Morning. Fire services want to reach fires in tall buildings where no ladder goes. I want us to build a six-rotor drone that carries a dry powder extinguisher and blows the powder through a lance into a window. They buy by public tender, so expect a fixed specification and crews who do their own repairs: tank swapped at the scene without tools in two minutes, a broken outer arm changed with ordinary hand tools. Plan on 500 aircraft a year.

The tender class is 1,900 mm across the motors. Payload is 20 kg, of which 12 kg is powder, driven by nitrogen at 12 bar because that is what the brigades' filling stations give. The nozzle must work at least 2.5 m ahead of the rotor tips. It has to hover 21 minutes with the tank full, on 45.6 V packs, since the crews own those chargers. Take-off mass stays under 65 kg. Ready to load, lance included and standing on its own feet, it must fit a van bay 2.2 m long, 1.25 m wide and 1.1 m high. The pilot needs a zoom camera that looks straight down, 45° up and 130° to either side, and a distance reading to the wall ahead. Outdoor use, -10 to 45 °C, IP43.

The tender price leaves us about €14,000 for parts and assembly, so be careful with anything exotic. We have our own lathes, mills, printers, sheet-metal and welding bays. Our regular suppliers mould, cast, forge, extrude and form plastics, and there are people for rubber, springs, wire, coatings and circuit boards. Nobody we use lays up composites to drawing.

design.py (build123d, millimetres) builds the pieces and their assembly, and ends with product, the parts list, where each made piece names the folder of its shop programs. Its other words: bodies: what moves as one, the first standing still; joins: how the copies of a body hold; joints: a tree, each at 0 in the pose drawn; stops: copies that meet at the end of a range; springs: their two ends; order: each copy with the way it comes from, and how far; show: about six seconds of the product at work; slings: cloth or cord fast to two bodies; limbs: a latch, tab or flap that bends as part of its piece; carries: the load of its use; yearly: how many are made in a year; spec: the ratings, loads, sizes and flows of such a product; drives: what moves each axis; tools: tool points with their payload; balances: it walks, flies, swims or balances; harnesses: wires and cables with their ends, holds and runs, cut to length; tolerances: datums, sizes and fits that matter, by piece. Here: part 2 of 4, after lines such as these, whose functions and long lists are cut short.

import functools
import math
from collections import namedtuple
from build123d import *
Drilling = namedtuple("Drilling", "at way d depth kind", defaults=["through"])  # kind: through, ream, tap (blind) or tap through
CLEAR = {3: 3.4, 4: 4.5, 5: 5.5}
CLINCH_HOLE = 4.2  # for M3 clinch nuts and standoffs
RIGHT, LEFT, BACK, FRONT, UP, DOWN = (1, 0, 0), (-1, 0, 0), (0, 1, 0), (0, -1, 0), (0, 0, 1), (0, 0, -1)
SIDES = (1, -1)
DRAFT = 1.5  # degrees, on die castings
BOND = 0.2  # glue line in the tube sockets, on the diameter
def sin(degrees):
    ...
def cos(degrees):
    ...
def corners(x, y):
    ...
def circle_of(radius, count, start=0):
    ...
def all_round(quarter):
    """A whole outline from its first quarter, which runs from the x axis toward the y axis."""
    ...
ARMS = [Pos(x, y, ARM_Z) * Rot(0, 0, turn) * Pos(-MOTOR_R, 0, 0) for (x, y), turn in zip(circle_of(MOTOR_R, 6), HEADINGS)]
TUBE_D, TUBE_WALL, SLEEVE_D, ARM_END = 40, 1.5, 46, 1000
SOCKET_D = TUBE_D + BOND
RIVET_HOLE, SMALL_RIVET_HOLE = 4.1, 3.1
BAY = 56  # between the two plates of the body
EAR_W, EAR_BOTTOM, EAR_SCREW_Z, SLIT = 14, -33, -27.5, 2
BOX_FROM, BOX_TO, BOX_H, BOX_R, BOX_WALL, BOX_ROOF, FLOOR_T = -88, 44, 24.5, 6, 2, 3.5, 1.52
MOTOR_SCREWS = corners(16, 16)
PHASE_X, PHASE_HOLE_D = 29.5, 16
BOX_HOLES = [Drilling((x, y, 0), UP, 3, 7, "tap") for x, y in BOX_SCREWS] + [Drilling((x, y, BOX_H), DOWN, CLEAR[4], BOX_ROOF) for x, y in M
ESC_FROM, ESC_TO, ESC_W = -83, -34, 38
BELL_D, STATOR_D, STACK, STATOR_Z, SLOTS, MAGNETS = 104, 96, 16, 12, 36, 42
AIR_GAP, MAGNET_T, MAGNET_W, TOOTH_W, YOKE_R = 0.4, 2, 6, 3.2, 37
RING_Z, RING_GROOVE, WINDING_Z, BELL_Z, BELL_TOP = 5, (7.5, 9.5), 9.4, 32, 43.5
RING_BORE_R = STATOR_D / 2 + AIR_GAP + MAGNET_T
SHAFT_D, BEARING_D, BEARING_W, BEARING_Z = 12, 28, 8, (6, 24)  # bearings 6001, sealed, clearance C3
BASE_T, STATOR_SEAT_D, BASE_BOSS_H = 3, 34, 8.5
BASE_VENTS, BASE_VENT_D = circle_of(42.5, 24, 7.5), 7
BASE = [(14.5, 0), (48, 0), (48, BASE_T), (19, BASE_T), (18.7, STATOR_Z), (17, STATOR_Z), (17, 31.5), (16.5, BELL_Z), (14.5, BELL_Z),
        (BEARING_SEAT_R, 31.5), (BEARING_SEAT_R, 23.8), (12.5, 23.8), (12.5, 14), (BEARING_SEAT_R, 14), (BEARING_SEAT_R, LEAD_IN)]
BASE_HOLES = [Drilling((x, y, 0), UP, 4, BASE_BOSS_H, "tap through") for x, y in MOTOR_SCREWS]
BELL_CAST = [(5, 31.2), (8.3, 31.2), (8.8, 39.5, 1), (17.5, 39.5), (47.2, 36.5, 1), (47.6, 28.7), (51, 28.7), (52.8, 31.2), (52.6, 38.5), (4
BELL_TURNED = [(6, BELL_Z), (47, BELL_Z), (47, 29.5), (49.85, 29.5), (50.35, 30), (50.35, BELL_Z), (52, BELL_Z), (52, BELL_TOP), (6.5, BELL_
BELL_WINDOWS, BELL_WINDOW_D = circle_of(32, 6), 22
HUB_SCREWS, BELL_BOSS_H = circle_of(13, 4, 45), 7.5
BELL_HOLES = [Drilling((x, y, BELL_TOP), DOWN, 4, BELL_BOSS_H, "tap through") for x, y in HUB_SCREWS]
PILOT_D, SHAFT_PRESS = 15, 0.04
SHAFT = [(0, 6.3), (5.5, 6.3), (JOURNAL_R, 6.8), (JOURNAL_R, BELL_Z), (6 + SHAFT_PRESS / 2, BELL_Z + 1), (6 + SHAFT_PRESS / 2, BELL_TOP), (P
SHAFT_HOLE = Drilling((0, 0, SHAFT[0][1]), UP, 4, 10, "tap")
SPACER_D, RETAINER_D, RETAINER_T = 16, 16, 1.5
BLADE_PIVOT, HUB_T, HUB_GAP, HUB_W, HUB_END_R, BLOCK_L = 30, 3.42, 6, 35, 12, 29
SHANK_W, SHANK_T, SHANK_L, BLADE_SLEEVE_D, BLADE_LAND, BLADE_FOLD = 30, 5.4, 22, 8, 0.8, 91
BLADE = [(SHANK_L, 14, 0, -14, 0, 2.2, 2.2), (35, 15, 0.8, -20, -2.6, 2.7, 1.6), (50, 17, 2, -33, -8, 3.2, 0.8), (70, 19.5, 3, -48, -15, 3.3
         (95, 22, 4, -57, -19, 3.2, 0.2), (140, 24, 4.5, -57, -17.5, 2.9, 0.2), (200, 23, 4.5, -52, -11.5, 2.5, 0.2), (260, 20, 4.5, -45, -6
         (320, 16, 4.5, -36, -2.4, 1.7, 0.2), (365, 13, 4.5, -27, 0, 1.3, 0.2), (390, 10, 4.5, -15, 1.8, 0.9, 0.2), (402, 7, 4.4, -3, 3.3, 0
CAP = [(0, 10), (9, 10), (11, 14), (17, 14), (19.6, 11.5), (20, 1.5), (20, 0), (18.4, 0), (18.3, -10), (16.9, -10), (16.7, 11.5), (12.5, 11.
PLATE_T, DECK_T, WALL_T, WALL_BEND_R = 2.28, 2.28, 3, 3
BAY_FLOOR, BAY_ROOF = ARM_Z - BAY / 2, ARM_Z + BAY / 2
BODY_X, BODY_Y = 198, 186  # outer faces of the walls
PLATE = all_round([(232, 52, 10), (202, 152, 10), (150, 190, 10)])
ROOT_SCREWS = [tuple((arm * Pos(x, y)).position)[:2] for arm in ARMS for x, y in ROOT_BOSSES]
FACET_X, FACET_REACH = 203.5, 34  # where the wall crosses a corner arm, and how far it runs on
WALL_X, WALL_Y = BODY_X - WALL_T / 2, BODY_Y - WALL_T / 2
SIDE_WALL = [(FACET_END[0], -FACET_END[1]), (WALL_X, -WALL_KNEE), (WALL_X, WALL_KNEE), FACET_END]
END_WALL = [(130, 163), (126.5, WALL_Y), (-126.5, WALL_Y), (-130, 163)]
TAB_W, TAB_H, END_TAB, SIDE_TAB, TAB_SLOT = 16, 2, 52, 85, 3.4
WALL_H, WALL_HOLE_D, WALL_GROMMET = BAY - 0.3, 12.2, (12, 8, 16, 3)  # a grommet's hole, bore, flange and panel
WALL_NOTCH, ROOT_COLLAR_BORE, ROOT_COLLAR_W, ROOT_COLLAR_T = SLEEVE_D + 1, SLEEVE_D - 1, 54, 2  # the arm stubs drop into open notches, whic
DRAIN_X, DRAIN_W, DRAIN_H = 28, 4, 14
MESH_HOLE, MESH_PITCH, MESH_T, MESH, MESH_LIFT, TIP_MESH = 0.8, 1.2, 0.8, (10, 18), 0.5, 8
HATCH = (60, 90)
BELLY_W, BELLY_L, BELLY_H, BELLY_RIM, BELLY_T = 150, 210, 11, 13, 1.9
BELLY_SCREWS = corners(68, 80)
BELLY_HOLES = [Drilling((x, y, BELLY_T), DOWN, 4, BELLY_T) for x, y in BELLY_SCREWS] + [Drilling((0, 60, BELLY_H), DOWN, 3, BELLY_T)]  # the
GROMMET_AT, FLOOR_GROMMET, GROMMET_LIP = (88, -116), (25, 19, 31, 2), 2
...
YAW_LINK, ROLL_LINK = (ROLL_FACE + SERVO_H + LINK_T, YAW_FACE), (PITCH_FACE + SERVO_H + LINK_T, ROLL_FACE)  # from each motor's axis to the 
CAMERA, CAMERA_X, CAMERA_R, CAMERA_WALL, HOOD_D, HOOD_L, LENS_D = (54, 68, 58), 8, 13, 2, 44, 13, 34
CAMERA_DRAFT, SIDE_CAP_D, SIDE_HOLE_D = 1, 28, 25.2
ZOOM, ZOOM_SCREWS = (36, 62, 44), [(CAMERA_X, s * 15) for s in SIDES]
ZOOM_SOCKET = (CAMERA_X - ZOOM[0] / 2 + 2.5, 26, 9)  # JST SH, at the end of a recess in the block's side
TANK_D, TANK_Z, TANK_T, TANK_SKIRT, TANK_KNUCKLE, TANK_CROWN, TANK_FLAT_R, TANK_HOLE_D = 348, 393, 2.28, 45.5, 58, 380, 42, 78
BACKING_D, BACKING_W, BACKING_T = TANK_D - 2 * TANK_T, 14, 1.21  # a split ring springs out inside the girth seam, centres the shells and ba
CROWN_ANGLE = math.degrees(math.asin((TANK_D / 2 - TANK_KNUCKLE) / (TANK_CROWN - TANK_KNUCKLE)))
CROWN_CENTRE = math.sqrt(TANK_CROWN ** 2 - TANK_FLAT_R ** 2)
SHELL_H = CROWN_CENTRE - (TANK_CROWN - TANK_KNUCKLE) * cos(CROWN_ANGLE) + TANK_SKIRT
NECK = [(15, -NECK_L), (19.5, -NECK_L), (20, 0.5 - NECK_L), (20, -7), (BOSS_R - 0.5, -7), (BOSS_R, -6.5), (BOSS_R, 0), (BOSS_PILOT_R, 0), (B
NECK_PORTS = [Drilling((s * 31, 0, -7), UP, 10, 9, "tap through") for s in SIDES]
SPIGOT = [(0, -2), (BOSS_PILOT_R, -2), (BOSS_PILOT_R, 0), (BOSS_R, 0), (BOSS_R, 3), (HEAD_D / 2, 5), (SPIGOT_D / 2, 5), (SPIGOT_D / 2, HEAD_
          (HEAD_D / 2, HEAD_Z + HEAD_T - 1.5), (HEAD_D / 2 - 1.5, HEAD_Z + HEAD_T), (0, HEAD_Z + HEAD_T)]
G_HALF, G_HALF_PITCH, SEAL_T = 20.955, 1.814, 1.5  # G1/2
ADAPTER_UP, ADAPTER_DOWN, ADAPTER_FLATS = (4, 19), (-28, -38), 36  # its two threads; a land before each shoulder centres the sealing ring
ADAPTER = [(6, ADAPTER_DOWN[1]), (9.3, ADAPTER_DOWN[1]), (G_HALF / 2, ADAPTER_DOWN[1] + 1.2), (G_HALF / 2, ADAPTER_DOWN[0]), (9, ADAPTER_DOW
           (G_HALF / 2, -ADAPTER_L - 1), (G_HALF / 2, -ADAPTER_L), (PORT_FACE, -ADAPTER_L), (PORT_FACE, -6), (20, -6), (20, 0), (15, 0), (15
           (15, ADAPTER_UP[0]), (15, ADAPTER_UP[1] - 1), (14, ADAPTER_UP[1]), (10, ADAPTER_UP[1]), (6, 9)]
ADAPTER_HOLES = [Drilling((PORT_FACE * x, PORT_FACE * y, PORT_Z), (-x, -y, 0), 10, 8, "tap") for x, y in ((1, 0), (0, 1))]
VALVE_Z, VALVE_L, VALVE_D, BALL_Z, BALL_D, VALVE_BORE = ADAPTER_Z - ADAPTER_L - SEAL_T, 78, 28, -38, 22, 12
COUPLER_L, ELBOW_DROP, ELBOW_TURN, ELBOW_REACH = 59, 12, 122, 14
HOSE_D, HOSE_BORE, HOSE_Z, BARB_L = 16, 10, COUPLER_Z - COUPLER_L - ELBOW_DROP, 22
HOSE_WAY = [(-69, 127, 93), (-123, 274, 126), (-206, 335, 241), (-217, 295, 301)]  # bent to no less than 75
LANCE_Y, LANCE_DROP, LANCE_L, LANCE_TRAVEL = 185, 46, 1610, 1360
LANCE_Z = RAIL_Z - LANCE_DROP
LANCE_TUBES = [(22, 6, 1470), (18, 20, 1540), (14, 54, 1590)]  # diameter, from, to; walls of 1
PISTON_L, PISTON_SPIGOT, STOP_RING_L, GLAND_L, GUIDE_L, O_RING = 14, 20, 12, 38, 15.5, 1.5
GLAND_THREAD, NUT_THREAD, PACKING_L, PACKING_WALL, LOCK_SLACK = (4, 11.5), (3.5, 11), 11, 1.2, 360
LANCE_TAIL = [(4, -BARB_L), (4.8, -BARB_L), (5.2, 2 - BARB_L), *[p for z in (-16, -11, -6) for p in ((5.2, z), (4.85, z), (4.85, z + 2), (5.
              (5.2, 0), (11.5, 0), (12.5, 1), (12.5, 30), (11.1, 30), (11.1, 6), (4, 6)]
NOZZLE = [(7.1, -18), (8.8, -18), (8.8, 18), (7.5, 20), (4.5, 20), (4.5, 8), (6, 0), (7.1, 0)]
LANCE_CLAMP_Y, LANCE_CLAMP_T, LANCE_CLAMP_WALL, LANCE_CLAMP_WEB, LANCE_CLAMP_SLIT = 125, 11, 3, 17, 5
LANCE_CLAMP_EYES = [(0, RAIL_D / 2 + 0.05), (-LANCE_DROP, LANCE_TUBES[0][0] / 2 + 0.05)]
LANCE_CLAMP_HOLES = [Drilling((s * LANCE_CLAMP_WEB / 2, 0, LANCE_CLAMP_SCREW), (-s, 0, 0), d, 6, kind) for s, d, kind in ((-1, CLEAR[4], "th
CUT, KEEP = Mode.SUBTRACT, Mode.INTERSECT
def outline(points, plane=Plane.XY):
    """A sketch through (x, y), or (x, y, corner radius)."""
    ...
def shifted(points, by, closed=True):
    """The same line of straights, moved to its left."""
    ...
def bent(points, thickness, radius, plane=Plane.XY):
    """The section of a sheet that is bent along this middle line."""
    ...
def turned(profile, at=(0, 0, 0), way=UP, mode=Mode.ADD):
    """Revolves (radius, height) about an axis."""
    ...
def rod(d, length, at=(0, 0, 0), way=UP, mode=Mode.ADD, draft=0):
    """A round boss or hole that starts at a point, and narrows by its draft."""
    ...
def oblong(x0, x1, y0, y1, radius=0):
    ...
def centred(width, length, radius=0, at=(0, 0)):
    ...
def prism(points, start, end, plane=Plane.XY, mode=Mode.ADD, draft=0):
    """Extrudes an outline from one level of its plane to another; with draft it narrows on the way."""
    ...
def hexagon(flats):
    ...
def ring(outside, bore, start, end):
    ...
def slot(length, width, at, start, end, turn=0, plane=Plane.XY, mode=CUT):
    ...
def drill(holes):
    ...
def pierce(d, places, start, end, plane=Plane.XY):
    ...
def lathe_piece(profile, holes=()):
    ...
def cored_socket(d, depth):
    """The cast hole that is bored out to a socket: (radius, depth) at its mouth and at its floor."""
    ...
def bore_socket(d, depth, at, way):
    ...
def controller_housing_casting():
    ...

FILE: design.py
def make_controller_housing():
    with BuildPart() as housing:
        add(controller_housing_casting())
        drill(BOX_HOLES)
    return housing.part


def make_speed_controller():
    with BuildPart() as controller:
        prism(oblong(ESC_FROM, ESC_TO, -ESC_W / 2, ESC_W / 2, 2), 1, BOX_H - BOX_ROOF)
        for x in (-77, -66):
            rod(10, 32, (x, -16, BOX_H - BOX_ROOF + 1.5), BACK)  # capacitors
    return controller.part


def make_end_cap():
    return lathe_piece(CAP)


# ======== Motors and propellers
def motor_base(profile):
    with BuildPart() as base:
        turned(profile)
        for x, y in MOTOR_SCREWS:
            rod(10.5, BASE_BOSS_H - BASE_T, (x, y, BASE_T), draft=3)
        for x, y in BASE_VENTS:
            rod(BASE_VENT_D, BASE_T, (x, y, 0), mode=CUT, draft=-3)
        rod(PHASE_HOLE_D, BASE_T, (PHASE_X, 0, 0), mode=CUT, draft=-3)
    return base.part


def make_motor_base():
    with BuildPart() as base:
        add(motor_base(BASE))
        drill(BASE_HOLES)
    return base.part


def motor_bell_casting():
    with BuildPart() as bell:
        turned(BELL_CAST)
        for x, y in HUB_SCREWS:
            rod(9.5, BELL_BOSS_H - 3, (x, y, BELL_TOP - 3), DOWN, draft=3)
        for x, y in BELL_WINDOWS:
            rod(BELL_WINDOW_D, 10, (x, y, BELL_TOP), DOWN, CUT, draft=3)
    return bell.part


def make_motor_bell():
    with BuildPart() as bell:
        add(motor_bell_casting())
        turned(BELL_TURNED, mode=KEEP)
        drill(BELL_HOLES)
    return bell.part


def make_motor_shaft():
    return lathe_piece(SHAFT, [SHAFT_HOLE])


def bearing_spacer():
    return ring(SPACER_D, SHAFT_D + 0.2, 0, BEARING_Z[1] - BEARING_Z[0] - BEARING_W)


def make_bearing_spacer():
    return lathe_piece(bearing_spacer())


def make_stator_core():
    with BuildPart() as core:
        with BuildSketch(Plane.XY.offset(STATOR_Z)):
            Circle(STATOR_D / 2)
            Circle(STATOR_D / 2 - 1.4, mode=CUT)
            with PolarLocations(STATOR_D / 2, SLOTS, 180 / SLOTS):
                Rectangle(4, 2, mode=CUT)  # slot openings
            with PolarLocations(YOKE_R + 4.5, SLOTS):
                Rectangle(11, TOOTH_W)
            Circle(YOKE_R)
            with PolarLocations(26.5, 8, 22.5):
                Circle(6.5, mode=CUT)
            Circle(STATOR_SEAT_D / 2 + 0.03, mode=CUT)
        extrude(amount=STACK)
    return core.part


def make_stator_winding():
    with BuildPart() as winding:
        with Locations((0, 0, STATOR_Z + STACK / 2)), PolarLocations(YOKE_R + 4.8, SLOTS):
            Box(8.6, 6.2, STACK + 6)
            Box(8.6, TOOTH_W, STACK, mode=CUT)
        turned(ring(2 * YOKE_R + 3, 57, WINDING_Z, STATOR_Z))  # the ring that joins the coils
    return winding.part


def make_magnet_ring():
    with BuildPart() as rotor:
        turned(ring(BELL_D, 2 * RING_BORE_R, RING_Z, BELL_Z))
        turned(ring(BELL_D, BELL_D - 1.2, *RING_GROOVE), mode=CUT)
        with Locations((0, 0, STATOR_Z + STACK / 2)), PolarLocations(RING_BORE_R - MAGNET_T / 2 + 0.1, MAGNETS):
            Box(MAGNET_T + 0.2, MAGNET_W, STACK + 2)
    return rotor.part


def make_hub_plate():
    with BuildPart() as plate:
        with BuildSketch():
            add(outline(all_round([(BLADE_PIVOT + HUB_END_R, HUB_END_R - 1.5, 10), (BLOCK_L / 2, HUB_W / 2, 10)])))
            Circle(PILOT_D / 2 + 0.1, mode=CUT)
        extrude(amount=HUB_T)
        pierce(CLEAR[4], HUB_SCREWS, 0, HUB_T)
        pierce(5.2, circle_of(BLADE_PIVOT, 2), 0, HUB_T)
    return plate.part


def make_hub_block():
    with BuildPart() as block:
        prism(centred(BLOCK_L, HUB_W), 0, HUB_GAP)  # its ends stop the folded blades
        pierce(CLEAR[4], HUB_SCREWS, 0, HUB_GAP)
    return block.part


def aerofoil(hand, station, nose_y, nose_z, tail_y, tail_z, over, under):
    shape = [(0, 0), (0.04, 0.42), (0.14, 0.8), (0.33, 1), (0.55, 0.88), (0.8, 0.48), (1, 0)]
    upper, lower = ([(hand * (nose_y + (tail_y - nose_y) * u), nose_z + (tail_z - nose_z) * u + side * (BLADE_LAND / 2 + thick * t)) for u, t in shape] for side, thick in ((1, over), (-1, under)))
    with BuildSketch(Plane.YZ.offset(station)) as section:
        with BuildLine():
            Spline(*upper)
            Line(upper[-1], lower[-1])
            Spline(*lower[::-1])
            Line(lower[0], upper[0])
        make_face()
    return section.sketch


@functools.cache
def make_ccw_blade():
    with BuildPart() as blade:  # at peak thrust its root bush pulls on the sleeve with 3.4 kN
        loft([aerofoil(1, *row) for row in BLADE])
        edge = SHANK_W / 2 - 0.06
        side = [(edge, -SHANK_T / 2), (SHANK_W / 2, 0), (edge, SHANK_T / 2)]
        prism(side + [(-y, -z) for y, z in side], 0, SHANK_L, Plane.YZ)
        revolve(outline([(0, -SHANK_T / 2), *side, (0, SHANK_T / 2)], Plane.YZ), Axis.Z, 180)
        pierce(BLADE_SLEEVE_D + 0.2, [(0, 0)], -SHANK_T, SHANK_T)
    return blade.part


def make_cw_blade():
    with BuildPart() as blade:
        add(make_ccw_blade())
        mirror(about=Plane.XZ, mode=Mode.REPLACE)
    return blade.part


# ======== Body
def body_plate(thickness, rim):
    with BuildPart() as plate:
        prism(rim, 0, thickness)
        pierce(CLEAR[4], ROOT_SCREWS, 0, thickness)
        for places, turn in ((corners(END_TAB, WALL_Y), 0), (corners(WALL_X, SIDE_TAB), 90)):
            for at in places:
                slot(TAB_W + TAB_SLOT, TAB_SLOT, at, 0, thickness, turn)
    return plate.part


def make_lower_plate():
    with BuildPart() as plate:
        add(body_plate(PLATE_T, PLATE))
        pierce(CLEAR[4], [(math.copysign(LEG_TOP_X + u, x), y + v) for x, y in corners(LEG_TOP_X, LEG_Y) for u, v in LEG_SCREWS], 0, PLATE_T)
        pierce(CLINCH_HOLE, POWER_SCREWS + BELLY_SCREWS, 0, PLATE_T)
        pierce(CLEAR[3], BRIDGE_SCREWS, 0, PLATE_T)
        prism(centred(*HATCH, 10), 0, PLATE_T, mode=CUT)
        prism(centred(AUX_SIZE[0] + 0.3, AUX_SIZE[1] + 0.3, 1, AUX_AT), 0, PLATE_T, mode=CUT)
        pierce(FLOOR_GROMMET[0], [GROMMET_AT], 0, PLATE_T)
    return plate.part


def service_opening(more=0):
    width, length, radius = SERVICE_OPENING
    return centred(width + 2 * more, length + 2 * more, radius + more)


def make_service_cover():
    with BuildPart() as cover:
        prism(service_opening(COVER_LAP), 0, COVER_T)
        pierce(CLEAR[3], COVER_SCREWS, 0, COVER_T)
    return cover.part


def inlet_windows(play):
    return [centred(INLET[0] + 2 * play, INLET[1] + 2 * play, 1 + play, at) for at in INLETS]


def make_socket_bridge():
    low, high, front, half = BRIDGE_T / 2, BRIDGE_H - BRIDGE_T / 2, BRIDGE_TOP[-1][1], BRIDGE_W / 2
    with BuildPart() as bridge:
        extrude(bent([(BRIDGE_TOE, low), (BRIDGE_WEB, low), (BRIDGE_WEB, high), (front, high)], BRIDGE_T, BRIDGE_BEND_R, Plane.YZ), half, both=True)
        prism(BRIDGE_TOP + [(-x, *rest) for x, *rest in reversed(BRIDGE_TOP)], BRIDGE_H - BRIDGE_T, BRIDGE_H)
        for window in inlet_windows(0.25):
            prism(window, BRIDGE_H - BRIDGE_T, BRIDGE_H, mode=CUT)
        for x in BRIDGE_WINDOWS:
            prism(centred(*BRIDGE_WINDOW, (x, BRIDGE_H / 2)), -BRIDGE_WEB - BRIDGE_T, BRIDGE_T - BRIDGE_WEB, Plane.XZ, CUT)
        pierce(CLEAR[3], INLET_SCREWS, BRIDGE_H - BRIDGE_T, BRIDGE_H)
        pierce(CLINCH_HOLE, BRIDGE_SCREWS, 0, BRIDGE_T)
    return bridge.part


def make_pack_socket():
    with BuildPart() as socket:  # takes an XT90-S plug
        prism(centred(*INLET[:2], 1), -INLET_TAIL, INLET[2])
        prism(centred(*INLET_FLANGE[:2], 3), -INLET_FLANGE[2], 0)
        prism(centred(INLET[0] - 2.4, INLET[1] - 2.4, 1), 2, INLET[2], mode=CUT)
        for side in SIDES:
            rod(4.5, 10, (side * 5.5, 0, 2))
        pierce(3, circle_of(INLET_SCREW, 2), -INLET_FLANGE[2], 0)
    return socket.part


def make_button_body():
    r, well = BUTTON_D / 2, BUTTON_KEY_D / 2 + 0.1
    with BuildPart() as body:
        turned([(0, -18), (r - 1, -18), (r - 1, -12), (r, -12), (r, 0), (r + 1, 0), (r + 1, 0.7), (r + 0.2, 1.5), (well, 1.5), (well, -1 - BUTTON_TRAVEL), (0, -1 - BUTTON_TRAVEL)])
        for side in SIDES:
            prism(centred(0.5, 2.2, at=(side * 2.5, 0)), -BUTTON_DEEP, -18)
    return body.part


def make_button_nut():
    with BuildPart() as nut:
        prism(hexagon(14), *BUTTON_NUT)
        pierce(BUTTON_D + 0.08, [(0, 0)], *BUTTON_NUT)
    return nut.part


def make_deck():
    edge, half, tooth = PLATE[2][1], DECK_NOTCH / 2, TOOTH / 2
    notch = [(half + 3, edge, 2), (half - 1, BODY_Y - 0.3, 2), (1 - half, BODY_Y - 0.3, 2), (-half - 3, edge, 2)]
    catch = [*notch[:2], (tooth + 2.5, BODY_Y - 0.3, 2), (tooth, BODY_Y + TOOTH_OUT, 1), (-tooth, BODY_Y + TOOTH_OUT, 1), (-tooth - 2.5, BODY_Y - 0.3, 2), *notch[2:]]
    rear = [(s * CANOPY_FIT_X + x, y, r) for s in SIDES for x, y, r in notch]
    front = [(-s * CANOPY_FIT_X - x, -y, r) for s in SIDES for x, y, r in catch]
    with BuildPart() as deck:
        add(body_plate(DECK_T, PLATE[:3] + rear + PLATE[3:9] + front + PLATE[9:]))
        for opening in (service_opening(), *inlet_windows(1)):
            prism(opening, 0, DECK_T, mode=CUT)
        pierce(CLINCH_HOLE, COVER_SCREWS, 0, DECK_T)
        pierce(SMALL_RIVET_HOLE, [(STAY_X, STAY_Y)], 0, DECK_T)
        pierce(CLEAR[3], [(MAST_AT[0] + x, MAST_AT[1] + y) for x, y in MAST_SCREWS], 0, DECK_T)
    return deck.part


def end_wall():
    with BuildPart() as wall:
        extrude(bent(END_WALL, WALL_T, WALL_BEND_R), WALL_H)
        for side in SIDES:
            prism(centred(TAB_W, WALL_T, at=(side * END_TAB, WALL_Y)), -TAB_H, BAY + TAB_H)
    return wall.part


def make_front_wall():
    with BuildPart() as wall:
        add(end_wall())
        for side in SIDES:
            prism(centred(DRAIN_W, 2 * WALL_T, at=(side * DRAIN_X, WALL_Y)), 0, DRAIN_H, mode=CUT)
    return wall.part


def make_rear_wall():
    with BuildPart() as wall:
        add(end_wall())
        pierce(SMALL_RIVET_HOLE, WALL_RIVETS, -BODY_Y, WALL_T - BODY_Y, Plane.XZ)
    return wall.part


def make_side_wall():
    with BuildPart() as wall:
        extrude(bent(SIDE_WALL, WALL_T, WALL_BEND_R), WALL_H)
        for side in SIDES:
            prism(centred(WALL_T, TAB_W, at=(WALL_X, side * SIDE_TAB)), -TAB_H, BAY + TAB_H)
        for arm, station in ((ARMS[0], WALL_X), (ARMS[1], FACET_X), (ARMS[5], FACET_X)):
            slot(WALL_NOTCH + BAY, WALL_NOTCH, (0, BAY / 2), station - WALL_T, station + WALL_T, 90, Plane(Pos(0, 0, -BAY_FLOOR) * arm * Plane.YZ.location))
        pierce(WALL_HOLE_D, [(MAST_AT[1], BAY / 2)], WALL_X - WALL_T, BODY_X, Plane.YZ)  # for the mast's lead on the right, and the safety button on the left
    return wall.part


def belly_form(inset):
    with BuildPart() as form:
        prism(centred(BELLY_W - 2 * (BELLY_RIM + inset), BELLY_L - 2 * (BELLY_RIM + inset), 22 - inset), 0, BELLY_H - inset, draft=25)
        fillet(form.edges().group_by(Axis.Z)[-1], 5 - inset)
    return form.part


def make_belly_housing():
    with BuildPart() as belly:
        add(belly_form(0))
        prism(centred(BELLY_W, BELLY_L), 0, BELLY_T)
        add(belly_form(BELLY_T), mode=CUT)
        drill(BELLY_HOLES)
    return belly.part


def pierce_mesh(columns, rows, start, end):
    """Odd numbers of openings, about the middle."""
    pierce(MESH_HOLE, [((i - columns // 2) * MESH_PITCH, (j - rows // 2) * MESH_PITCH) for i in range(columns) for j in range(rows)], start, end)


def make_drain_mesh():
    with BuildPart() as mesh:
        prism(centred(*MESH), 0, MESH_T)
        pierce_mesh(7, 15, 0, MESH_T)
    return mesh.part


def make_tip_mesh():
    with BuildPart() as mesh:  # bent to the arm tube's bore
        turned(ring(TUBE_BORE - 0.1, TUBE_BORE - 0.1 - 2 * MESH_T, -TIP_MESH / 2, TIP_MESH / 2), way=RIGHT)
        prism(centred(2 * TIP_MESH, TIP_MESH), -TUBE_D, 0, mode=KEEP)
        pierce_mesh(5, 5, -TUBE_D, 0)
    return mesh.part


@functools.cache
def canopy_form(inset):
    """The canopy's faceted outside, or what lies a wall's thickness within it."""
    def across(half, far, by):
        line = shifted([(-x, z) for x, z in reversed(half)] + half, by, closed=False)
        return line + [(line[-1][0], far), (line[0][0], far)]

    with BuildPart() as blister:
        line = shifted(BLISTER, inset, closed=False)
        prism([(line[0][0], 0), *line[1:], (line[-1][0], 0)], -BLISTER_Y - 40, BLISTER_Y + 40, Plane.XZ)
        plan = [(150, -BLISTER_Y - 38), (230, 8 - BLISTER_Y), (230, BLISTER_Y - 8), (150, BLISTER_Y + 38)]
        prism(shifted(plan, inset), 0, CANOPY_H, mode=KEEP, draft=CANOPY_LEAN)
    with BuildPart() as channel:
        prism(across(CHANNEL, 200, -inset), -200, 200, Plane.XZ)
        prism(across(CHANNEL_FLOOR, 200, -inset), -200, 200, Plane.YZ, KEEP)
    with BuildPart() as form:
        loft([outline(shifted(CANOPY_RIM, step + inset), Plane.XY.offset(z)) for z, step in CANOPY_STEPS], ruled=True)
        prism(across(ROOF, 200, -inset), -200, 200, Plane.XZ, CUT)
        add(channel.part, mode=CUT)
        add(blister.part)
        fillet([e for e in form.edges() if e.center().Z > 1], CANOPY_EDGE_R - inset)
    return form.part


def canopy_wall(end):
    """The outside of the canopy's rear (1) or front (-1) wall: y runs up it from the rim, z out of it."""
    return Plane((0, end * BODY_Y, 0), x_dir=(-end, 0, 0), z_dir=(0, end * cos(CANOPY_LEAN), sin(CANOPY_LEAN)))


def stay_seat():
    """The outside of the canopy's left wall, at the stay's rivet."""
    return Plane((STAY_UP * sin(CANOPY_LEAN) - CANOPY_RIM[0][0], STAY_Y, STAY_UP * cos(CANOPY_LEAN)), x_dir=BACK, z_dir=(-cos(CANOPY_LEAN), 0, sin(CANOPY_LEAN)))


def canopy_holes():
    places = {1: LEAF_HOLES, -1: [(x, CATCH_RIVET_Z) for x in CATCH_RIVETS]}
    holes = [(canopy_wall(end), s * CANOPY_FIT_X + x, y) for end in SIDES for s in SIDES for x, y in places[end]] + [(stay_seat(), 0, 0)]
    return [Drilling(tuple(wall.from_local_coords((x, y, 0.5))), tuple(-wall.z_dir), SMALL_RIVET_HOLE, 4) for wall, x, y in holes]


def make_canopy():
    with BuildPart() as canopy:
        add(canopy_form(0))
        add(canopy_form(CANOPY_T), mode=CUT)
        drill(canopy_holes())
    return canopy.part


def make_canopy_gasket():
    wall, tip = CANOPY_RIM[0][0], BLISTER[0][0]
    rim = [(wall, -BLISTER_Y - 11), (tip, -BLISTER_Y), (tip, BLISTER_Y), (wall, BLISTER_Y + 11), *CANOPY_RIM]
    with BuildPart() as gasket:
        prism([(*p, 5) for p in shifted(rim, -GASKET_OUT)], 0, GASKET_T)
        prism([(*p, 5) for p in shifted(rim, GASKET_W - GASKET_OUT)], 0, GASKET_T, mode=CUT)
        for at in corners(CANOPY_FIT_X, BODY_Y + GASKET_OUT):
            prism(centred(DECK_NOTCH, 2 * GASKET_OUT, 1, at), 0, GASKET_T, mode=CUT)  # the latches and hinges pass here
    return gasket.part


def make_canopy_latch():
    width, low, high = CATCH_WINDOW
    with BuildPart() as latch:  # a leaf whose window snaps over a tooth of the deck as a hand presses the canopy into its gasket
        extrude(bent([(up, -out) for out, up in CATCH], CATCH_T, CATCH_BEND_R, Plane.YZ), CATCH_W / 2, both=True)
        prism(oblong(-CATCH_W / 2, CATCH_W / 2, CATCH[-1][1], CATCH[0][1], CATCH_CORNER_R), -1, 1 - CATCH[-1][0], mode=KEEP)
        prism(oblong(-width / 2, width / 2, low, high, 0.5), -1, 1, mode=CUT)
        pierce(SMALL_RIVET_HOLE, [(x, CATCH_RIVET_Z) for x in CATCH_RIVETS], -1, 1)
    return latch.part


def hinge_leaf(side, knuckles):
    with BuildPart() as leaf:
        prism(oblong(-LEAF_L / 2, LEAF_L / 2, side * (LEAF_KNUCKLE / 2 + 0.2), side * LEAF_W), -LEAF_KNUCKLE / 2, LEAF_T - LEAF_KNUCKLE / 2)
        for start, end in knuckles:
            prism(oblong(start, end, 0, side * LEAF_KNUCKLE), -LEAF_KNUCKLE / 2, LEAF_T - LEAF_KNUCKLE / 2)
            rod(LEAF_KNUCKLE, end - start, (start, 0, 0), RIGHT)
        pierce(3.2, [(x, side * y) for x, y in LEAF_HOLES], -LEAF_KNUCKLE, 0)
        rod(LEAF_PIN + 0.1 * (side > 0), LEAF_L, (-LEAF_L / 2, 0, 0), RIGHT, CUT if side > 0 else Mode.ADD)
    return leaf.part


def make_canopy_stay():
    """A cord with an eye at each end, as it lies folded beside the tray; z is from the deck."""
    eyes = [Plane((STAY_X, STAY_Y, 0), x_dir=BACK), Plane(Pos(0, 0, GASKET_FITTED) * stay_seat().offset(-CANOPY_T).location * Rot(180, 0, 0))]
    low, high = (eye.from_local_coords((12, 0, 2)) for eye in eyes)
    with BuildPart() as stay:
        with BuildLine() as path:
            FilletPolyline(low, low + (0, 6, 0), low + (0, 16, 3), (low.X, STAY_TURN, low.Z + 3), (high.X, STAY_TURN, high.Z), high, radius=9)
        with BuildSketch(Plane(low, z_dir=BACK)):
            Circle(STAY_D / 2)
        sweep(path=path.wire())
        for eye in eyes:
            prism(oblong(-4, 8, -4, 4, 3), 0, STAY_EYE_T, eye)
            prism(oblong(6, 14, -2, 2), 0, 4, eye)
            pierce(SMALL_RIVET_HOLE, [(0, 0)], 0, STAY_EYE_T, eye)
    return stay.part


def make_battery_tray():
    with BuildPart() as tray:
        for half, across, plane in ((TRAY_X, TRAY_Y, Plane.XZ), (TRAY_Y, TRAY_X, Plane.YZ)):
            mid = half - TRAY_T / 2
            extrude(bent([(-mid, TRAY_H), (-mid, TRAY_T / 2), (mid, TRAY_T / 2), (mid, TRAY_H)], TRAY_T, TRAY_BEND_R, plane), across - TRAY_RELIEF, both=True)
        pierce(CLEAR[4], TRAY_SCREWS, 0, TRAY_T)
        prism(service_opening(COVER_LAP + 1), 0, TRAY_T, mode=CUT)
        for side in SIDES:
            prism(centred(*STRAP_SLOT, 1, (side * STRAP_Y, STRAP_SLOT_Z)), -TRAY_X, TRAY_X, Plane.YZ, CUT)
    return tray.part


def make_tray_pad():
    with BuildPart() as pad:
        prism(centred(2 * TRAY_X - 6, 2 * TRAY_Y - 6, 16), 0, PAD_T)
        pierce(9, TRAY_SCREWS + COVER_SCREWS, 0, PAD_T)
    return pad.part


def foam_tape(thickness, length):
    with BuildPart() as tape:
        prism(oblong(-thickness, 0, -length / 2, length / 2), 0, LINER_W)
    return tape.part

def make_battery():
    with BuildPart() as pack:
        prism(centred(*PACK[:2]), 0, PACK[2])
        fillet(pack.edges().filter_by(Axis.Y), PACK_R)
    return pack.part


def make_tray_strap():
    side, top = TRAY_X + 0.1 + STRAP_T / 2, TRAY_T + PAD_T + PACK[2] + STRAP_T / 2
    edge = 2.5 * PACK_PITCH + PACK[0] / 2
    wrap = math.atan2(top - TRAY_H - 3, side - edge)
    half = [(edge - PACK_R + (PACK_R + STRAP_T / 2) * math.tan(wrap / 2), top), (side, TRAY_H + 3), (side, STRAP_SLOT_Z)]
    with BuildPart() as strap:
        extrude(bent([(-x, z) for x, z in reversed(half)] + half, STRAP_T, PACK_R, Plane.XZ), STRAP_W / 2, both=True)
        for s in SIDES:
            prism(oblong(s * (TRAY_X - TRAY_T - 0.2), s * (side + 1.5), -STRAP_W / 2 - 1, STRAP_W / 2 + 1), STRAP_SLOT_Z - 1, STRAP_SLOT_Z + 1.8)  # a flat hook, in the tray's slot
        prism(centred(36, STRAP_W + 6, 3), top - STRAP_T / 2, top + 5)  # cam buckle
    return strap.part


def make_mast_foot():
    with BuildPart() as foot:
        prism(MAST_FOOT, 0, MAST_FOOT_H)
        rod(MAST_D + BOND, MAST_FOOT_H, (0, 0, MAST_SEAT), mode=CUT)
        drill(MAST_HOLES)
    return foot.part


def make_positioning_antenna():
    return lathe_piece([(0, 0), (PUCK_D / 2, 0, 5), (PUCK_D / 2, -16, 3), (12, -17), (6.5, -32), (MAST_D / 2 + 0.05, -32), (MAST_D / 2 + 0.05, -18), (0, -18)])


def antenna_bracket_section():
    with BuildSketch() as section:
        Circle(SLEEVE_D / 2)
        add(outline([(-BRACKET_FACE, -2, 3), (-10, -16), (16, 10), (10, BRACKET_TOP, 3), (-BRACKET_FACE, BRACKET_TOP, 3)]))
        fillet([v for v in section.vertices() if abs(math.hypot(v.X, v.Y) - SLEEVE_D / 2) < 0.01 and abs(v.Y) > 1], 8)
        Circle(SOCKET_D / 2, mode=CUT)
    return section.sketch


def make_antenna_bracket():
    with BuildPart() as bracket:
        extrude(Plane.YZ * antenna_bracket_section(), BRACKET_L / 2, both=True)
        drill(BRACKET_HOLES)
    return bracket.part


def make_rod_antenna():
    r = AERIAL_D / 2
    with BuildPart() as antenna:
        turned([(0, 14), (r, 14, 2), (r, -48), (r - 1, -52), (r - 1.5, -105), (2.5, -130), (2.2, -AERIAL_L, 1.5), (0, -AERIAL_L)], (0, -r - 2, 0))
        rod(10, r + 2, way=FRONT)
        rod(AERIAL_STUD_D, AERIAL_STUD, way=BACK)
        prism(oblong(-r, r, 2, AERIAL_STUD - 1), AERIAL_FLAT, r, mode=CUT)
    return antenna.part


def make_power_board():
    with BuildPart() as board:
        prism(POWER_BOARD, 0, POWER_BOARD_T)
        pierce(BOARD_HOLE, POWER_SCREWS + CONTROL_SCREWS, 0, POWER_BOARD_T)
    return board.part


def make_flight_control_board():
    with BuildPart() as board:
        prism(centred(*CONTROL_BOARD, 3), 0, CONTROL_BOARD_T)
        pierce(BOARD_HOLE, CONTROL_SCREWS, 0, CONTROL_BOARD_T)
    return board.part


def finned_case(width, length, height):
    with BuildPart() as case:
        prism(centred(width, length, 3), 0, height)
        with Locations((0, -6, height)), GridLocations(5, 0, int(width / 5) - 1, 1):
            Box(2.5, length - 18, 5, mode=CUT)
    return case.part


def make_payload_socket():
    with BuildPart() as socket:
        prism(centred(*AUX_SIZE, 1), -15, 6)
        prism(centred(AUX_SIZE[0] + 8, AUX_SIZE[1] + 6, 2), 0, 2)
        pierce(2.2, [(s * 2.5, 0) for s in SIDES], -15, -8)
    return socket.part


# ======== Landing gear and payload frame
def leg_socket_casting():
    length, width, height = LEG_FLANGE
    edge_on = Plane((0, 0, 0), x_dir=LEG_FACE.x_dir, z_dir=-LEG_FACE.y_dir)
    with BuildPart() as socket:
        for side in SIDES:
            prism(oblong(-length / 2, length / 2, -height, 3, 2), 0, side * width / 2, edge_on, draft=DRAFT)
        rod(LEG_SOCKET_D, LEG_SOCKET_L + 10, (0, 0, 10), DOWN)
        prism(centred(2 * length, 2 * width), 0, 20, LEG_FACE, CUT)
        turned([(0, 10), (LEG_D / 2, 10), (LEG_D / 2 - 1, 3 - LEG_SOCKET_FLOOR, 2), (0, 3 - LEG_SOCKET_FLOOR)], mode=CUT)
        hole = cored_socket(LEG_D + BOND, LEG_SOCKET_L - LEG_SOCKET_FLOOR)
        turned([(0, 0), *hole, (0, hole[1][1])], (0, 0, -LEG_SOCKET_L), UP, CUT)
    return socket.part


def make_leg_socket():
    with BuildPart() as socket:
        add(leg_socket_casting())
        bore_socket(LEG_D + BOND, LEG_SOCKET_L - LEG_SOCKET_FLOOR, (0, 0, -LEG_SOCKET_L), UP)
        drill(LEG_SOCKET_HOLES)
    return socket.part


def skid_tee_pocket():
    with BuildPart() as pocket:
        rod(LEG_D - 5, 8, (0, 0, TEE_FLOOR + 1), DOWN, draft=8)
        rod(TEE_D - 1, TEE_L, (0, -TEE_L / 2, 0), BACK, CUT)
    return pocket.part


def skid_tee_casting():
    with BuildPart() as tee:
        rod(TEE_D, TEE_L, (0, -TEE_L / 2, 0), BACK)
        turned([(0, 0), (TEE_D / 2 - 2, 0), (LEG_SOCKET_D / 2, TEE_FLOOR - 2), (LEG_SOCKET_D / 2, TEE_H), (0, TEE_H)])
        hole = cored_socket(LEG_D + BOND, TEE_H - TEE_FLOOR)
        turned([(0, 0), *hole, (0, hole[1][1])], (0, 0, TEE_H), DOWN, CUT)
        add(skid_tee_pocket(), mode=CUT)
        mouth, waist = (r for r, _ in cored_socket(SKID_D + BOND, TEE_L / 2))
        turned([(0, -TEE_L / 2), (mouth, -TEE_L / 2), (waist, 0), (mouth, TEE_L / 2), (0, TEE_L / 2)], way=BACK, mode=CUT)
    return tee.part


def make_skid_tee():
    with BuildPart() as tee:
        add(skid_tee_casting())
        bore_socket(LEG_D + BOND, TEE_H - TEE_FLOOR, (0, 0, TEE_H), DOWN)
        pierce(SKID_D + BOND, [(0, 0)], -TEE_L, TEE_L, Plane.XZ)
        drill(TEE_HOLES)
    return tee.part


def make_leg_tube():
    with BuildPart() as leg:
        turned(ring(LEG_D, LEG_D - 2 * TUBE_WALL, TEE_FLOOR, LEG_L - LEG_SOCKET_FLOOR))
        pierce(RIVET_HOLE, [(0, TEE_RIVET)], -LEG_D, LEG_D, Plane.XZ)
        pierce(CLEAR[5], [(0, LEG_L - LEG_BOLT)], -LEG_D, LEG_D, Plane.YZ)
    return leg.part


def make_foot():
    return lathe_piece(FOOT)


def leg_collar_section():
    with BuildSketch() as section:
        Circle(COLLAR_D / 2)
        add(outline(oblong(0, COLLAR_REACH, -COLLAR_EARS / 2, COLLAR_EARS / 2, 1.5)))
        Circle(COLLAR_BORE / 2, mode=CUT)
    return section.sketch


def make_leg_collar():
    with BuildPart() as collar:
        extrude(leg_collar_section(), COLLAR_L / 2, both=True)
        prism(oblong(0, COLLAR_REACH, -SLIT / 2, SLIT / 2), -COLLAR_L, COLLAR_L, mode=CUT)
        drill(COLLAR_HOLES)
    return collar.part


def make_rail_plug():
    return lathe_piece(RAIL_PLUG, [RAIL_PLUG_HOLE])


def make_brace_end():
    with BuildPart() as end:
        turned(BRACE_END)
        for side in SIDES:
            prism(oblong(-RAIL_D, RAIL_D, side * EYE_T / 2, side * RAIL_D), -RAIL_D, EYE_FLAT, mode=CUT)
        drill(BRACE_END_HOLES)
    return end.part


def cross_bar_section():
    quarter = [(BAR_X + BAR_EYE_R, BAR_EYE_R, 7), (BAR_X - 4, BAR_EYE_R, 10), (BAR_X - BAR_GUSSET, BAR_H / 2, 20)]
    return outline(all_round(quarter))


def make_cross_bar():
    with BuildPart() as bar:
        extrude(Plane.XZ * cross_bar_section(), BAR_T / 2, both=True)
        drill(BAR_HOLES)
    return bar.part


def make_payload_rail():
    with BuildPart() as rail:
        prism(oblong(-BEAM / 2, BEAM / 2, BEAM_FROM, BEAM_TO), -BEAM, 0)
        drill(BEAM_HOLES)
    return rail.part


def hanger_slot():
    with BuildSketch() as way:
        Circle(SLOT_W / 2)
        add(outline([(SLOT_W / 2, 0), *SLOT_MOUTH, (-SLOT_W / 2, 0)]))
    return way.sketch


def make_tank_hanger():
    span = BEAM_X - BEAM / 2
    with BuildPart() as hanger:
        prism(HANGER, 0, HANGER_TOP)
        prism(oblong(-span, span, -HANGER_ARCH, HANGER_ARCH, ARCH_R), -HANGER_REAR, -HANGER_FRONT, Plane.XZ, CUT)
        for side in SIDES:
            prism(oblong(side * HANGER_W / 2, side * 2 * span, HANGER_FRONT, HANGER_REAR), HANGER_SHOULDER, HANGER_TOP, mode=CUT)
        prism(oblong(-span, span, LEDGE_END, HANGER_REAR), 0, HANGER_ROOF, mode=CUT)
        extrude(hanger_slot(), HANGER_ROOF, mode=CUT)
        slot(HEAD_ROOM + LEDGE_END, HEAD_ROOM, (0, LEDGE_END / 2), LEDGE_TOP, HANGER_ROOF, 90)
        drill([*HANGER_HOLES, HANGER_PIN_HOLE])
    return hanger.part


def make_lock_pin():
    tip = -LOCK_PIN_L - 8
    with BuildPart() as pin:
        turned([(0, tip), (2.8, tip), (4, tip + 1.2), (4, 0), (6, 0), (6, 2.5), (11, 2.5, 1.5), (11, 17.5, 1.5), (4, 17.5), (4, 21.5), (0, 21.5)])
        with Locations(*[(side * 3.25, 0, -LOCK_PIN_L - 1.5) for side in SIDES]):
            Sphere(1.5)
    return pin.part


def make_star_knob():
    with BuildPart() as knob:  # DIN 6336
        with BuildSketch(Plane.XY.offset(10)) as star:
            Circle(KNOB_D / 2)
            with PolarLocations(0.56 * KNOB_D, 7):
                Circle(0.15 * KNOB_D, mode=CUT)
            fillet(star.vertices(), 2)
        extrude(amount=11)
        chamfer(knob.edges().group_by(Axis.Z)[-1], 1.5)
        turned([(0, -KNOB_STUD), (2.4, -KNOB_STUD), (3, 0.6 - KNOB_STUD), (3, 0), (6, 0), (6, 10), (0, 10)])
    return knob.part


def rangefinder_case_section():
    with BuildSketch() as section:
        RectangleRounded(CASE[0], CASE[2], 2)
        add(outline(CASE_ROOM), mode=CUT)
    return section.sketch


def make_rangefinder_case():
    with BuildPart() as case:
        extrude(Plane.XZ * rangefinder_case_section(), CASE[1] / 2, both=True)
        drill(CASE_HOLES)
    return case.part


def case_plate(screws, openings):
    with BuildPart() as plate:
        prism(centred(CASE[0], CASE[2], 2), 0, CASE_PLATE_T)
        pierce(CLEAR[3], screws, 0, CASE_PLATE_T)
        for x, z, d in openings:
            pierce(d, [(x, z)], 0, CASE_PLATE_T)
    return plate.part


def make_rangefinder_front():
    return case_plate(CASE_SCREWS + FINDER_SCREWS, [(x, z, d + 0.5) for x, z, d in LENSES])


def make_rangefinder_back():
    return case_plate(CASE_SCREWS, [(0, 0, CASE_GROMMET[0])])


def make_rangefinder():
    with BuildPart() as finder:
        prism(oblong(-40, 40, -20, 22, 3), -FINDER_L, 0)
        for x, z, d in LENSES:
            turned([(0, 0), (d / 2, 0), (d / 2, 4), (d / 2 - 1.5, 4), (d / 2 - 1.5, 2), (0, 2.6)], (x, z, 0))
        pierce(3, FINDER_SCREWS, -8, 0)
    return finder.part


# ======== Gimbal
def make_nose_plate():
    wide, front, rear = CASE[0] / 2, NOSE_FROM - GIMBAL_Y, NOSE_TO - GIMBAL_Y
    with BuildPart() as plate:
        prism([(46, front, 10), (wide, 60, 20), (wide, rear, 5), (-wide, rear, 5), (-wide, 60, 20), (-46, front, 10)], 0, NOSE_T)
        pierce(NOSE_HOLE_D, [(0, 0)], 0, NOSE_T)
        pierce(DAMPER_HOLE, DAMPERS, 0, NOSE_T)
        pierce(CLEAR[4], [(s * BEAM_X, y - GIMBAL_Y) for s in SIDES for y in (NOSE_SCREW_Y, CASE_Y)], 0, NOSE_T)
    return plate.part


def make_gimbal_damper():
    neck, top = DAMPER_HOLE / 2, BEAM + NOSE_T
    return lathe_piece([(1.5, -NOSE_T - 1.5), (5.5, -NOSE_T - 1.5), (5.5, -NOSE_T), (neck, -NOSE_T), (neck, 0), (5.5, 0), (9, BEAM / 2, 6), (5.5, BEAM),
                        (neck, BEAM), (neck, top), (5.5, top), (5.5, top + 1.5), (1.5, top + 1.5)])


def make_gimbal_carrier():
    x, y = DAMPERS[0]
    with BuildPart() as plate:
        prism(all_round([(x - 10, 8, 6), (x + 9, y - 6, 6), (x + 9, y + 9, 8), (x - 6, y + 9, 6), (8, y - 8, 6)]), 0, NOSE_T)
        pierce(DAMPER_HOLE, DAMPERS, 0, NOSE_T)
        pierce(CLEAR[3], [(v, u) for u, v in SERVO_SCREWS], 0, NOSE_T)
    return plate.part


def yaw_post():
    return ring(SERVO_D + 1, 11, 0, POST_L), [Drilling((x, y, POST_L), DOWN, 4, POST_L) for x, y in SERVO_SCREWS]


def make_yaw_post():
    return lathe_piece(*yaw_post())


def make_gimbal_stator():
    """The rotor's face lies on z = 0, the stator's on z = SERVO_H."""
    with BuildPart() as stator:
        turned([(0, SERVO_H), (SERVO_D / 2, SERVO_H), (SERVO_D / 2, 14.3), (11, 14.3), (11, 5.3), (5.05, 5.3), (5.05, SERVO_CAP), (0, SERVO_CAP)])
        with Locations((0, 0, 9)), PolarLocations(10, 12):
            Box(5, 1, 8, mode=CUT)
        pierce(3, SERVO_SCREWS, SERVO_H - 4.5, SERVO_H)
    return stator.part


def make_gimbal_rotor():
    with BuildPart() as rotor:
        turned([(SERVO_BORE / 2, 0), (SERVO_D / 2, 0), (SERVO_D / 2, 14), (11.3, 14), (11.3, 5.2), (5, 5.2), (5, 18.4), (SERVO_BORE / 2, 18.4)])
        pierce(3, SERVO_SCREWS, 0, 4.5)
    return rotor.part


def link_leg(reach):
    """One leg of a gimbal arm, seen square: a motor's disc, and a bar that runs along x."""
    with BuildSketch() as leg:
        Circle(SERVO_D / 2)
        add(outline(oblong(0, reach, -LINK_W / 2, LINK_W / 2)))
        fillet([v for v in leg.vertices() if 0 < v.X < SERVO_D / 2], 6)
    return leg.sketch


def link_faces(first, second):
    """The two outer faces of a gimbal arm, each about its motor's axis and with x toward the corner."""
    return [(Plane((first, 0, 0), x_dir=LEFT, z_dir=DOWN), first), (Plane((0, 0, second), x_dir=DOWN, z_dir=LEFT), second)]


def link_holes(face):
    return [Drilling(tuple(face.from_local_coords(at)), tuple(-face.z_dir), d, LINK_T) for at, d in [((0, 0), SERVO_BORE), *[(at, CLEAR[3]) for at in SERVO_SCREWS]]]


def gimbal_arm(first, second):
    with BuildPart() as arm:
        for face, reach in link_faces(first, second):
            extrude(face * link_leg(reach), LINK_T, dir=-face.z_dir)
        for face, reach in link_faces(first, second):
            prism(oblong(0, reach, -GROOVE_W / 2, GROOVE_W / 2), 0, -GROOVE_DEEP, face, CUT)  # the wires lie in it
            drill(link_holes(face))
    return arm.part


def make_yaw_arm():
    return gimbal_arm(*YAW_LINK)


def make_roll_arm():
    return gimbal_arm(*ROLL_LINK)


def camera_section(inset=0):
    return centred(CAMERA[0] - 2 * inset, CAMERA[2] - 2 * inset, CAMERA_R - inset, (CAMERA_X, 0))


def camera_side(side, y, inset=0):
    """The x of the housing's drafted side wall."""
    return CAMERA_X + side * (CAMERA[0] / 2 - inset - (CAMERA[1] / 2 - y) * sin(CAMERA_DRAFT))


def make_camera_housing():
    half = CAMERA[1] / 2
    with BuildPart() as housing:
        prism(camera_section(), -half, half, Plane.XZ, draft=CAMERA_DRAFT)
        fillet(housing.edges().group_by(Axis.Y)[0], 3)
        turned([(0, 0), (HOOD_D / 2, 0), (HOOD_D / 2 - 1.5, HOOD_L, 1), (0, HOOD_L)], (CAMERA_X, -half, 0), FRONT)
        turned([(12.2, 0), (SERVO_D / 2, 0), (SERVO_D / 2 + 0.2, 9.5), (12, 9.5)], (-PITCH_FACE, 0, 0), RIGHT)
        for y, z in SERVO_SCREWS:
            rod(6.6, 9.5, (-PITCH_FACE, y, z), RIGHT, draft=-1)
        prism(camera_section(CAMERA_WALL), -half, half - CAMERA_WALL, Plane.XZ, CUT, CAMERA_DRAFT)
        rod(HOOD_D - 2 * CAMERA_WALL, HOOD_L + CAMERA_WALL, (CAMERA_X, CAMERA_WALL - half, 0), FRONT, CUT, draft=10)
        pierce(SIDE_HOLE_D, [(0, 0)], CAMERA_X, CAMERA[0], Plane.YZ)  # lets the driver reach the motor's screws
        pierce(SERVO_BORE, [(0, 0)], -PITCH_FACE, 0, Plane.YZ)
        pierce(CLEAR[3], SERVO_SCREWS, -PITCH_FACE, 0, Plane.YZ)
    return housing.part


def make_camera_back():
    half = CAMERA[1] / 2
    with BuildPart() as back:
        prism(camera_section(), -half - CAMERA_WALL, -half, Plane.XZ)
        chamfer(back.edges().group_by(Axis.Y)[-1], 0.6)
        prism(camera_section(CAMERA_WALL + 0.1), -half, 3 - half, Plane.XZ, draft=1)
        prism(camera_section(2 * CAMERA_WALL - 0.4), -half, 3 - half, Plane.XZ, CUT, draft=-2)
        pierce(CLEAR[3], ZOOM_SCREWS, -half - CAMERA_WALL, -half, Plane.XZ)
    return back.part


def make_camera_side_cap():
    r = SIDE_HOLE_D / 2 - 0.1
    return lathe_piece([(0, 7), (SIDE_CAP_D / 2 - 3, 7, 2), (SIDE_CAP_D / 2, 1), (SIDE_CAP_D / 2, 0), (r, 0), (r - 0.05, -2.5), (r - 1.2, -2.5), (r - 1.3, 1), (r - 3, 5), (0, 5)])


def make_zoom_camera():
    rear = CAMERA[1] / 2
    with BuildPart() as block:
        prism(centred(ZOOM[0], ZOOM[2], 6, (CAMERA_X, 0)), -rear, ZOOM[1] - rear, Plane.XZ)
        turned([(0, 0), (LENS_D / 2, 0), (LENS_D / 2, 17), (13, 17), (11, 14), (7, 14), (6, 15), (0, 16)], (CAMERA_X, rear - ZOOM[1], 0), FRONT)
        pierce(3, ZOOM_SCREWS, -rear, 6 - rear, Plane.XZ)
        prism(centred(5, 12, at=ZOOM_SOCKET[::2]), -ZOOM_SOCKET[1], 0, Plane.XZ, CUT)
    return block.part


# ======== Tank, valve and lance
def shell_line(inset):
    """A tank shell from its hole to its rim: flat, crown (two more points), knuckle (two more), skirt."""
    crown, knuckle, waist = TANK_CROWN - inset, TANK_KNUCKLE - inset, SHELL_H - TANK_SKIRT
    start = math.degrees(math.acos((CROWN_CENTRE - inset) / crown))
    return [(TANK_HOLE_D / 2, inset), *[(crown * sin(a), CROWN_CENTRE - crown * cos(a)) for a in (start, (start + CROWN_ANGLE) / 2, CROWN_ANGLE)],
            *[(TANK_D / 2 - TANK_KNUCKLE + knuckle * sin(a), waist - knuckle * cos(a)) for a in (50, 90)], (TANK_D / 2 - inset, SHELL_H)]


def make_tank_shell():
    outer, inner = shell_line(0), shell_line(TANK_T)
    with BuildPart() as shell:
        with BuildSketch(Plane.XZ):
            with BuildLine():
                for line in (outer, inner):
                    Line(*line[:2])
                    ThreePointArc(*line[1:4])
                    ThreePointArc(*line[3:6])
                    Line(*line[5:])
                Line(outer[0], inner[0])
                Line(outer[-1], inner[-1])
            make_face()
        revolve(axis=Axis.Z)
    return shell.part


def make_backing_ring():
    return tube(BACKING_D, BACKING_D - 2 * BACKING_T, BACKING_W)


def make_tank_neck():
    return lathe_piece(NECK, NECK_PORTS)


def make_tank_spigot():
    return lathe_piece(SPIGOT)


def make_valve_adapter():
    with BuildPart() as adapter:
        turned(ADAPTER)
        prism(centred(ADAPTER_FLATS, 2 * ADAPTER_FLATS), -50, 50, mode=KEEP)  # spanner flats
        drill(ADAPTER_HOLES)
    return adapter.part


def port_fitting(height):
    with BuildPart() as fitting:
        rod(10, 7, way=DOWN)
        prism(hexagon(12), 0, height)
    return fitting.part


def make_charging_valve():
    with BuildPart() as valve:
        add(port_fitting(9))
        rod(8, 24, (0, 0, 9))
        rod(10, 22, (-5, 0, 30), RIGHT)
        rod(22, 7, (17, 0, 30), RIGHT)  # cap
    return valve.part


def make_pressure_gauge():
    with BuildPart() as gauge:
        add(port_fitting(7))
        turned([(0, 7), (11.5, 7), (11.5, 18), (10, 18), (10, 17), (0, 17)])
    return gauge.part


def make_valve_body():
    with BuildPart() as body:
        rod(VALVE_D, VALVE_L, way=DOWN)
        prism(hexagon(33), -VALVE_L, BALL_Z - 22)
        prism(centred(46, 44, 4, (0, BALL_Z)), -12, -72, Plane.XZ)  # gearmotor and limit switches
        with Locations((0, 0, BALL_Z)):
            Sphere(BALL_D / 2 + 0.05, mode=CUT)
        rod(VALVE_BORE, VALVE_L, way=DOWN, mode=CUT)
        rod(G_HALF, 14, way=DOWN, mode=CUT)
        rod(G_HALF, 14, (0, 0, -VALVE_L), mode=CUT)
        rod(7.1, 30.1, (0, 0, BALL_Z), BACK, CUT)
    return body.part


def make_valve_ball():
    with BuildPart() as ball:
        Sphere(BALL_D / 2)
        rod(7, 30, way=BACK)
        rod(VALVE_BORE, BALL_D, (-BALL_D / 2, 0, 0), RIGHT, CUT)
    return ball.part


def make_quick_coupler():
    return lathe_piece([(5, 11), (G_HALF / 2, 11), (G_HALF / 2, 0), (12, 0), (12, -2), (9, -2), (9, -9), (12, -9), (12, -26), (10, -27), (10, -32), (11.5, -33), (11.5, -47),
                        (10, -48), (10, -COUPLER_L), (6, -COUPLER_L), (6, 18 - COUPLER_L), (5, 18 - COUPLER_L)])


def make_hose_elbow():
    with BuildPart() as elbow:
        rod(16, ELBOW_DROP + 8, (0, 0, -8))
        rod(12, 18, (0, 0, ELBOW_DROP))
        rod(14, ELBOW_REACH, way=RIGHT)
        rod(HOSE_BORE + 0.4, ELBOW_REACH + BARB_L, way=RIGHT)
        rod(9, ELBOW_DROP + 23, (0, 0, -5), mode=CUT)
        rod(8, ELBOW_REACH + BARB_L, way=RIGHT, mode=CUT)
    return elbow.part


def make_hose():
    out, low, high = Vector(cos(ELBOW_TURN), sin(ELBOW_TURN)), Vector(0, 0, HOSE_Z), Vector(-RAIL_X, LANCE_Y, LANCE_Z)
    first, last = low + out * (ELBOW_REACH + BARB_L + 2), high + Vector(BACK) * (BARB_L + 2)
    with BuildPart() as hose:
        with BuildLine() as path:
            Line(low + out * ELBOW_REACH, first)
            Spline(first, *HOSE_WAY, last, tangents=(out, FRONT))
            Line(last, high)
        with BuildSketch(Plane(low + out * ELBOW_REACH, z_dir=out)):
            Circle(HOSE_D / 2)
            Circle(HOSE_BORE / 2, mode=CUT)
        sweep(path=path.wire())
    return hose.part


def make_lance_tail():
    return lathe_piece(LANCE_TAIL)


def make_nozzle():
    return lathe_piece(NOZZLE)


def piston(d):
    """Plugs the rear end of the stage of this diameter, and seals in the next larger one."""
    r, bore = d / 2, d / 2 - 2.5
    return [(bore, -PISTON_L), (r + 0.4, -PISTON_L), (r + 0.9, 0.5 - PISTON_L), (r + 0.9, -8), (r - 0.25, -8), (r - 0.25, -6), (r + 0.9, -6), (r + 0.9, 0),
            (r - 1.1, 0), (r - 1.1, PISTON_SPIGOT), (bore, PISTON_SPIGOT)]


def stop_ring(d):
    return ring(d + 1.8, d + 0.1, -STOP_RING_L, 0)


def gland(d):
    """Bonded on the mouth of the tube round the stage of this diameter; its nose has a thread of d + 6, pitch 1, and its bore passes the piston."""
    r, (start, end) = d / 2, GLAND_THREAD
    return [(r + 2.1, -GLAND_L), (r + 3.5, -GLAND_L), (r + 3.5, 2), (r + 2.3, 2), (r + 2.3, start), (r + 3, start), (r + 3, end - 0.7), (r + 2.3, end),
            (r + 1.35, end), (r + 1.05, end - 1), (r + 1.05, 0), (r + 2.1, 0)]


def guide_bush(d):
    r, lip, nose = d / 2, d / 2 + PACKING_WALL - 0.1, GLAND_THREAD[1]
    return [(r + 0.1, 0), (r + 1, 0), (r + 1, nose), (r + 2.3, nose), (r + 2.3, nose + 1.5), (lip, nose + 1.5), (lip, GUIDE_L), (r + 0.1, GUIDE_L)]


def gland_nut(d):
    r, seat, (start, end) = d / 2, GUIDE_L + PACKING_L, NUT_THREAD
    return [(r + 3, start), (r + 4.5, start), (r + 4.5, seat), (r + 2.5, seat + 2), (r + 0.2, seat + 2), (r + 0.2, seat), (r + PACKING_WALL, seat), (r + PACKING_WALL, GUIDE_L - 1),
            (r + 3.1, GUIDE_L - 1), (r + 3.1, end), (r + 3, end)]


def packing(d):
    """As its nut squeezes it onto the stage of this diameter."""
    return tube(d + 2 * PACKING_WALL, d - 0.5, PACKING_L)


def make_middle_piston():
    return lathe_piece(piston(LANCE_TUBES[1][0]))


def make_inner_piston():
    return lathe_piece(piston(LANCE_TUBES[2][0]))


def make_middle_stop_ring():
    return lathe_piece(stop_ring(LANCE_TUBES[1][0]))


def make_inner_stop_ring():
    return lathe_piece(stop_ring(LANCE_TUBES[2][0]))


def make_middle_gland():
    return lathe_piece(gland(LANCE_TUBES[1][0]))


def make_inner_gland():
    return lathe_piece(gland(LANCE_TUBES[2][0]))


def make_middle_guide_bush():
    return lathe_piece(guide_bush(LANCE_TUBES[1][0]))


def make_inner_guide_bush():
    return lathe_piece(guide_bush(LANCE_TUBES[2][0]))


def make_middle_gland_nut():
    return lathe_piece(gland_nut(LANCE_TUBES[1][0]))


def make_inner_gland_nut():
    return lathe_piece(gland_nut(LANCE_TUBES[2][0]))


def lance_clamp_section():
    with BuildSketch() as section:
        add(outline(oblong(-LANCE_CLAMP_WEB / 2, LANCE_CLAMP_WEB / 2, -LANCE_DROP, 0)))
        for z, r in LANCE_CLAMP_EYES:
            with Locations((0, z)):
                Circle(r + LANCE_CLAMP_WALL)
        fillet([v for v in section.vertices() if abs(abs(v.X) - LANCE_CLAMP_WEB / 2) < 0.01], 6)
        for z, r in LANCE_CLAMP_EYES:
            with Locations((0, z)):
                Circle(r, mode=CUT)
        add(outline(oblong(-LANCE_CLAMP_SLIT / 2, LANCE_CLAMP_SLIT / 2, -LANCE_DROP, 0)), mode=CUT)
    return section.sketch


def make_lance_clamp():
    with BuildPart() as clamp:
        extrude(Plane.XZ * lance_clamp_section(), LANCE_CLAMP_T / 2, both=True)
        drill(LANCE_CLAMP_HOLES)
    return clamp.part


# ======== Standard parts
def screw(standard, d, length):
    head, high, key = {"ISO4762": {3: (5.5, 3, 2.5), 4: (7, 4, 3), 5: (8.5, 5, 4)}, "ISO7380": {3: (5.7, 1.65, 2), 4: (7.6, 2.2, 2.5), 5: (9.5, 2.75, 3)}}[standard][d]
    crown = [(head / 2, 0.9 * high), (0.45 * head, high)] if standard == "ISO4762" else [(head / 2, 0.15 * high), (0.42 * head, 0.55 * high), (0.24 * head, high)]
    with BuildPart() as part:
        turned([(0, -length), (0.38 * d, -length), (d / 2, 0.12 * d - length), (d / 2, 0), (head / 2, 0), *crown, (0, high)])
        prism(hexagon(key), 0.45 * high, high, mode=CUT)
    return part.part
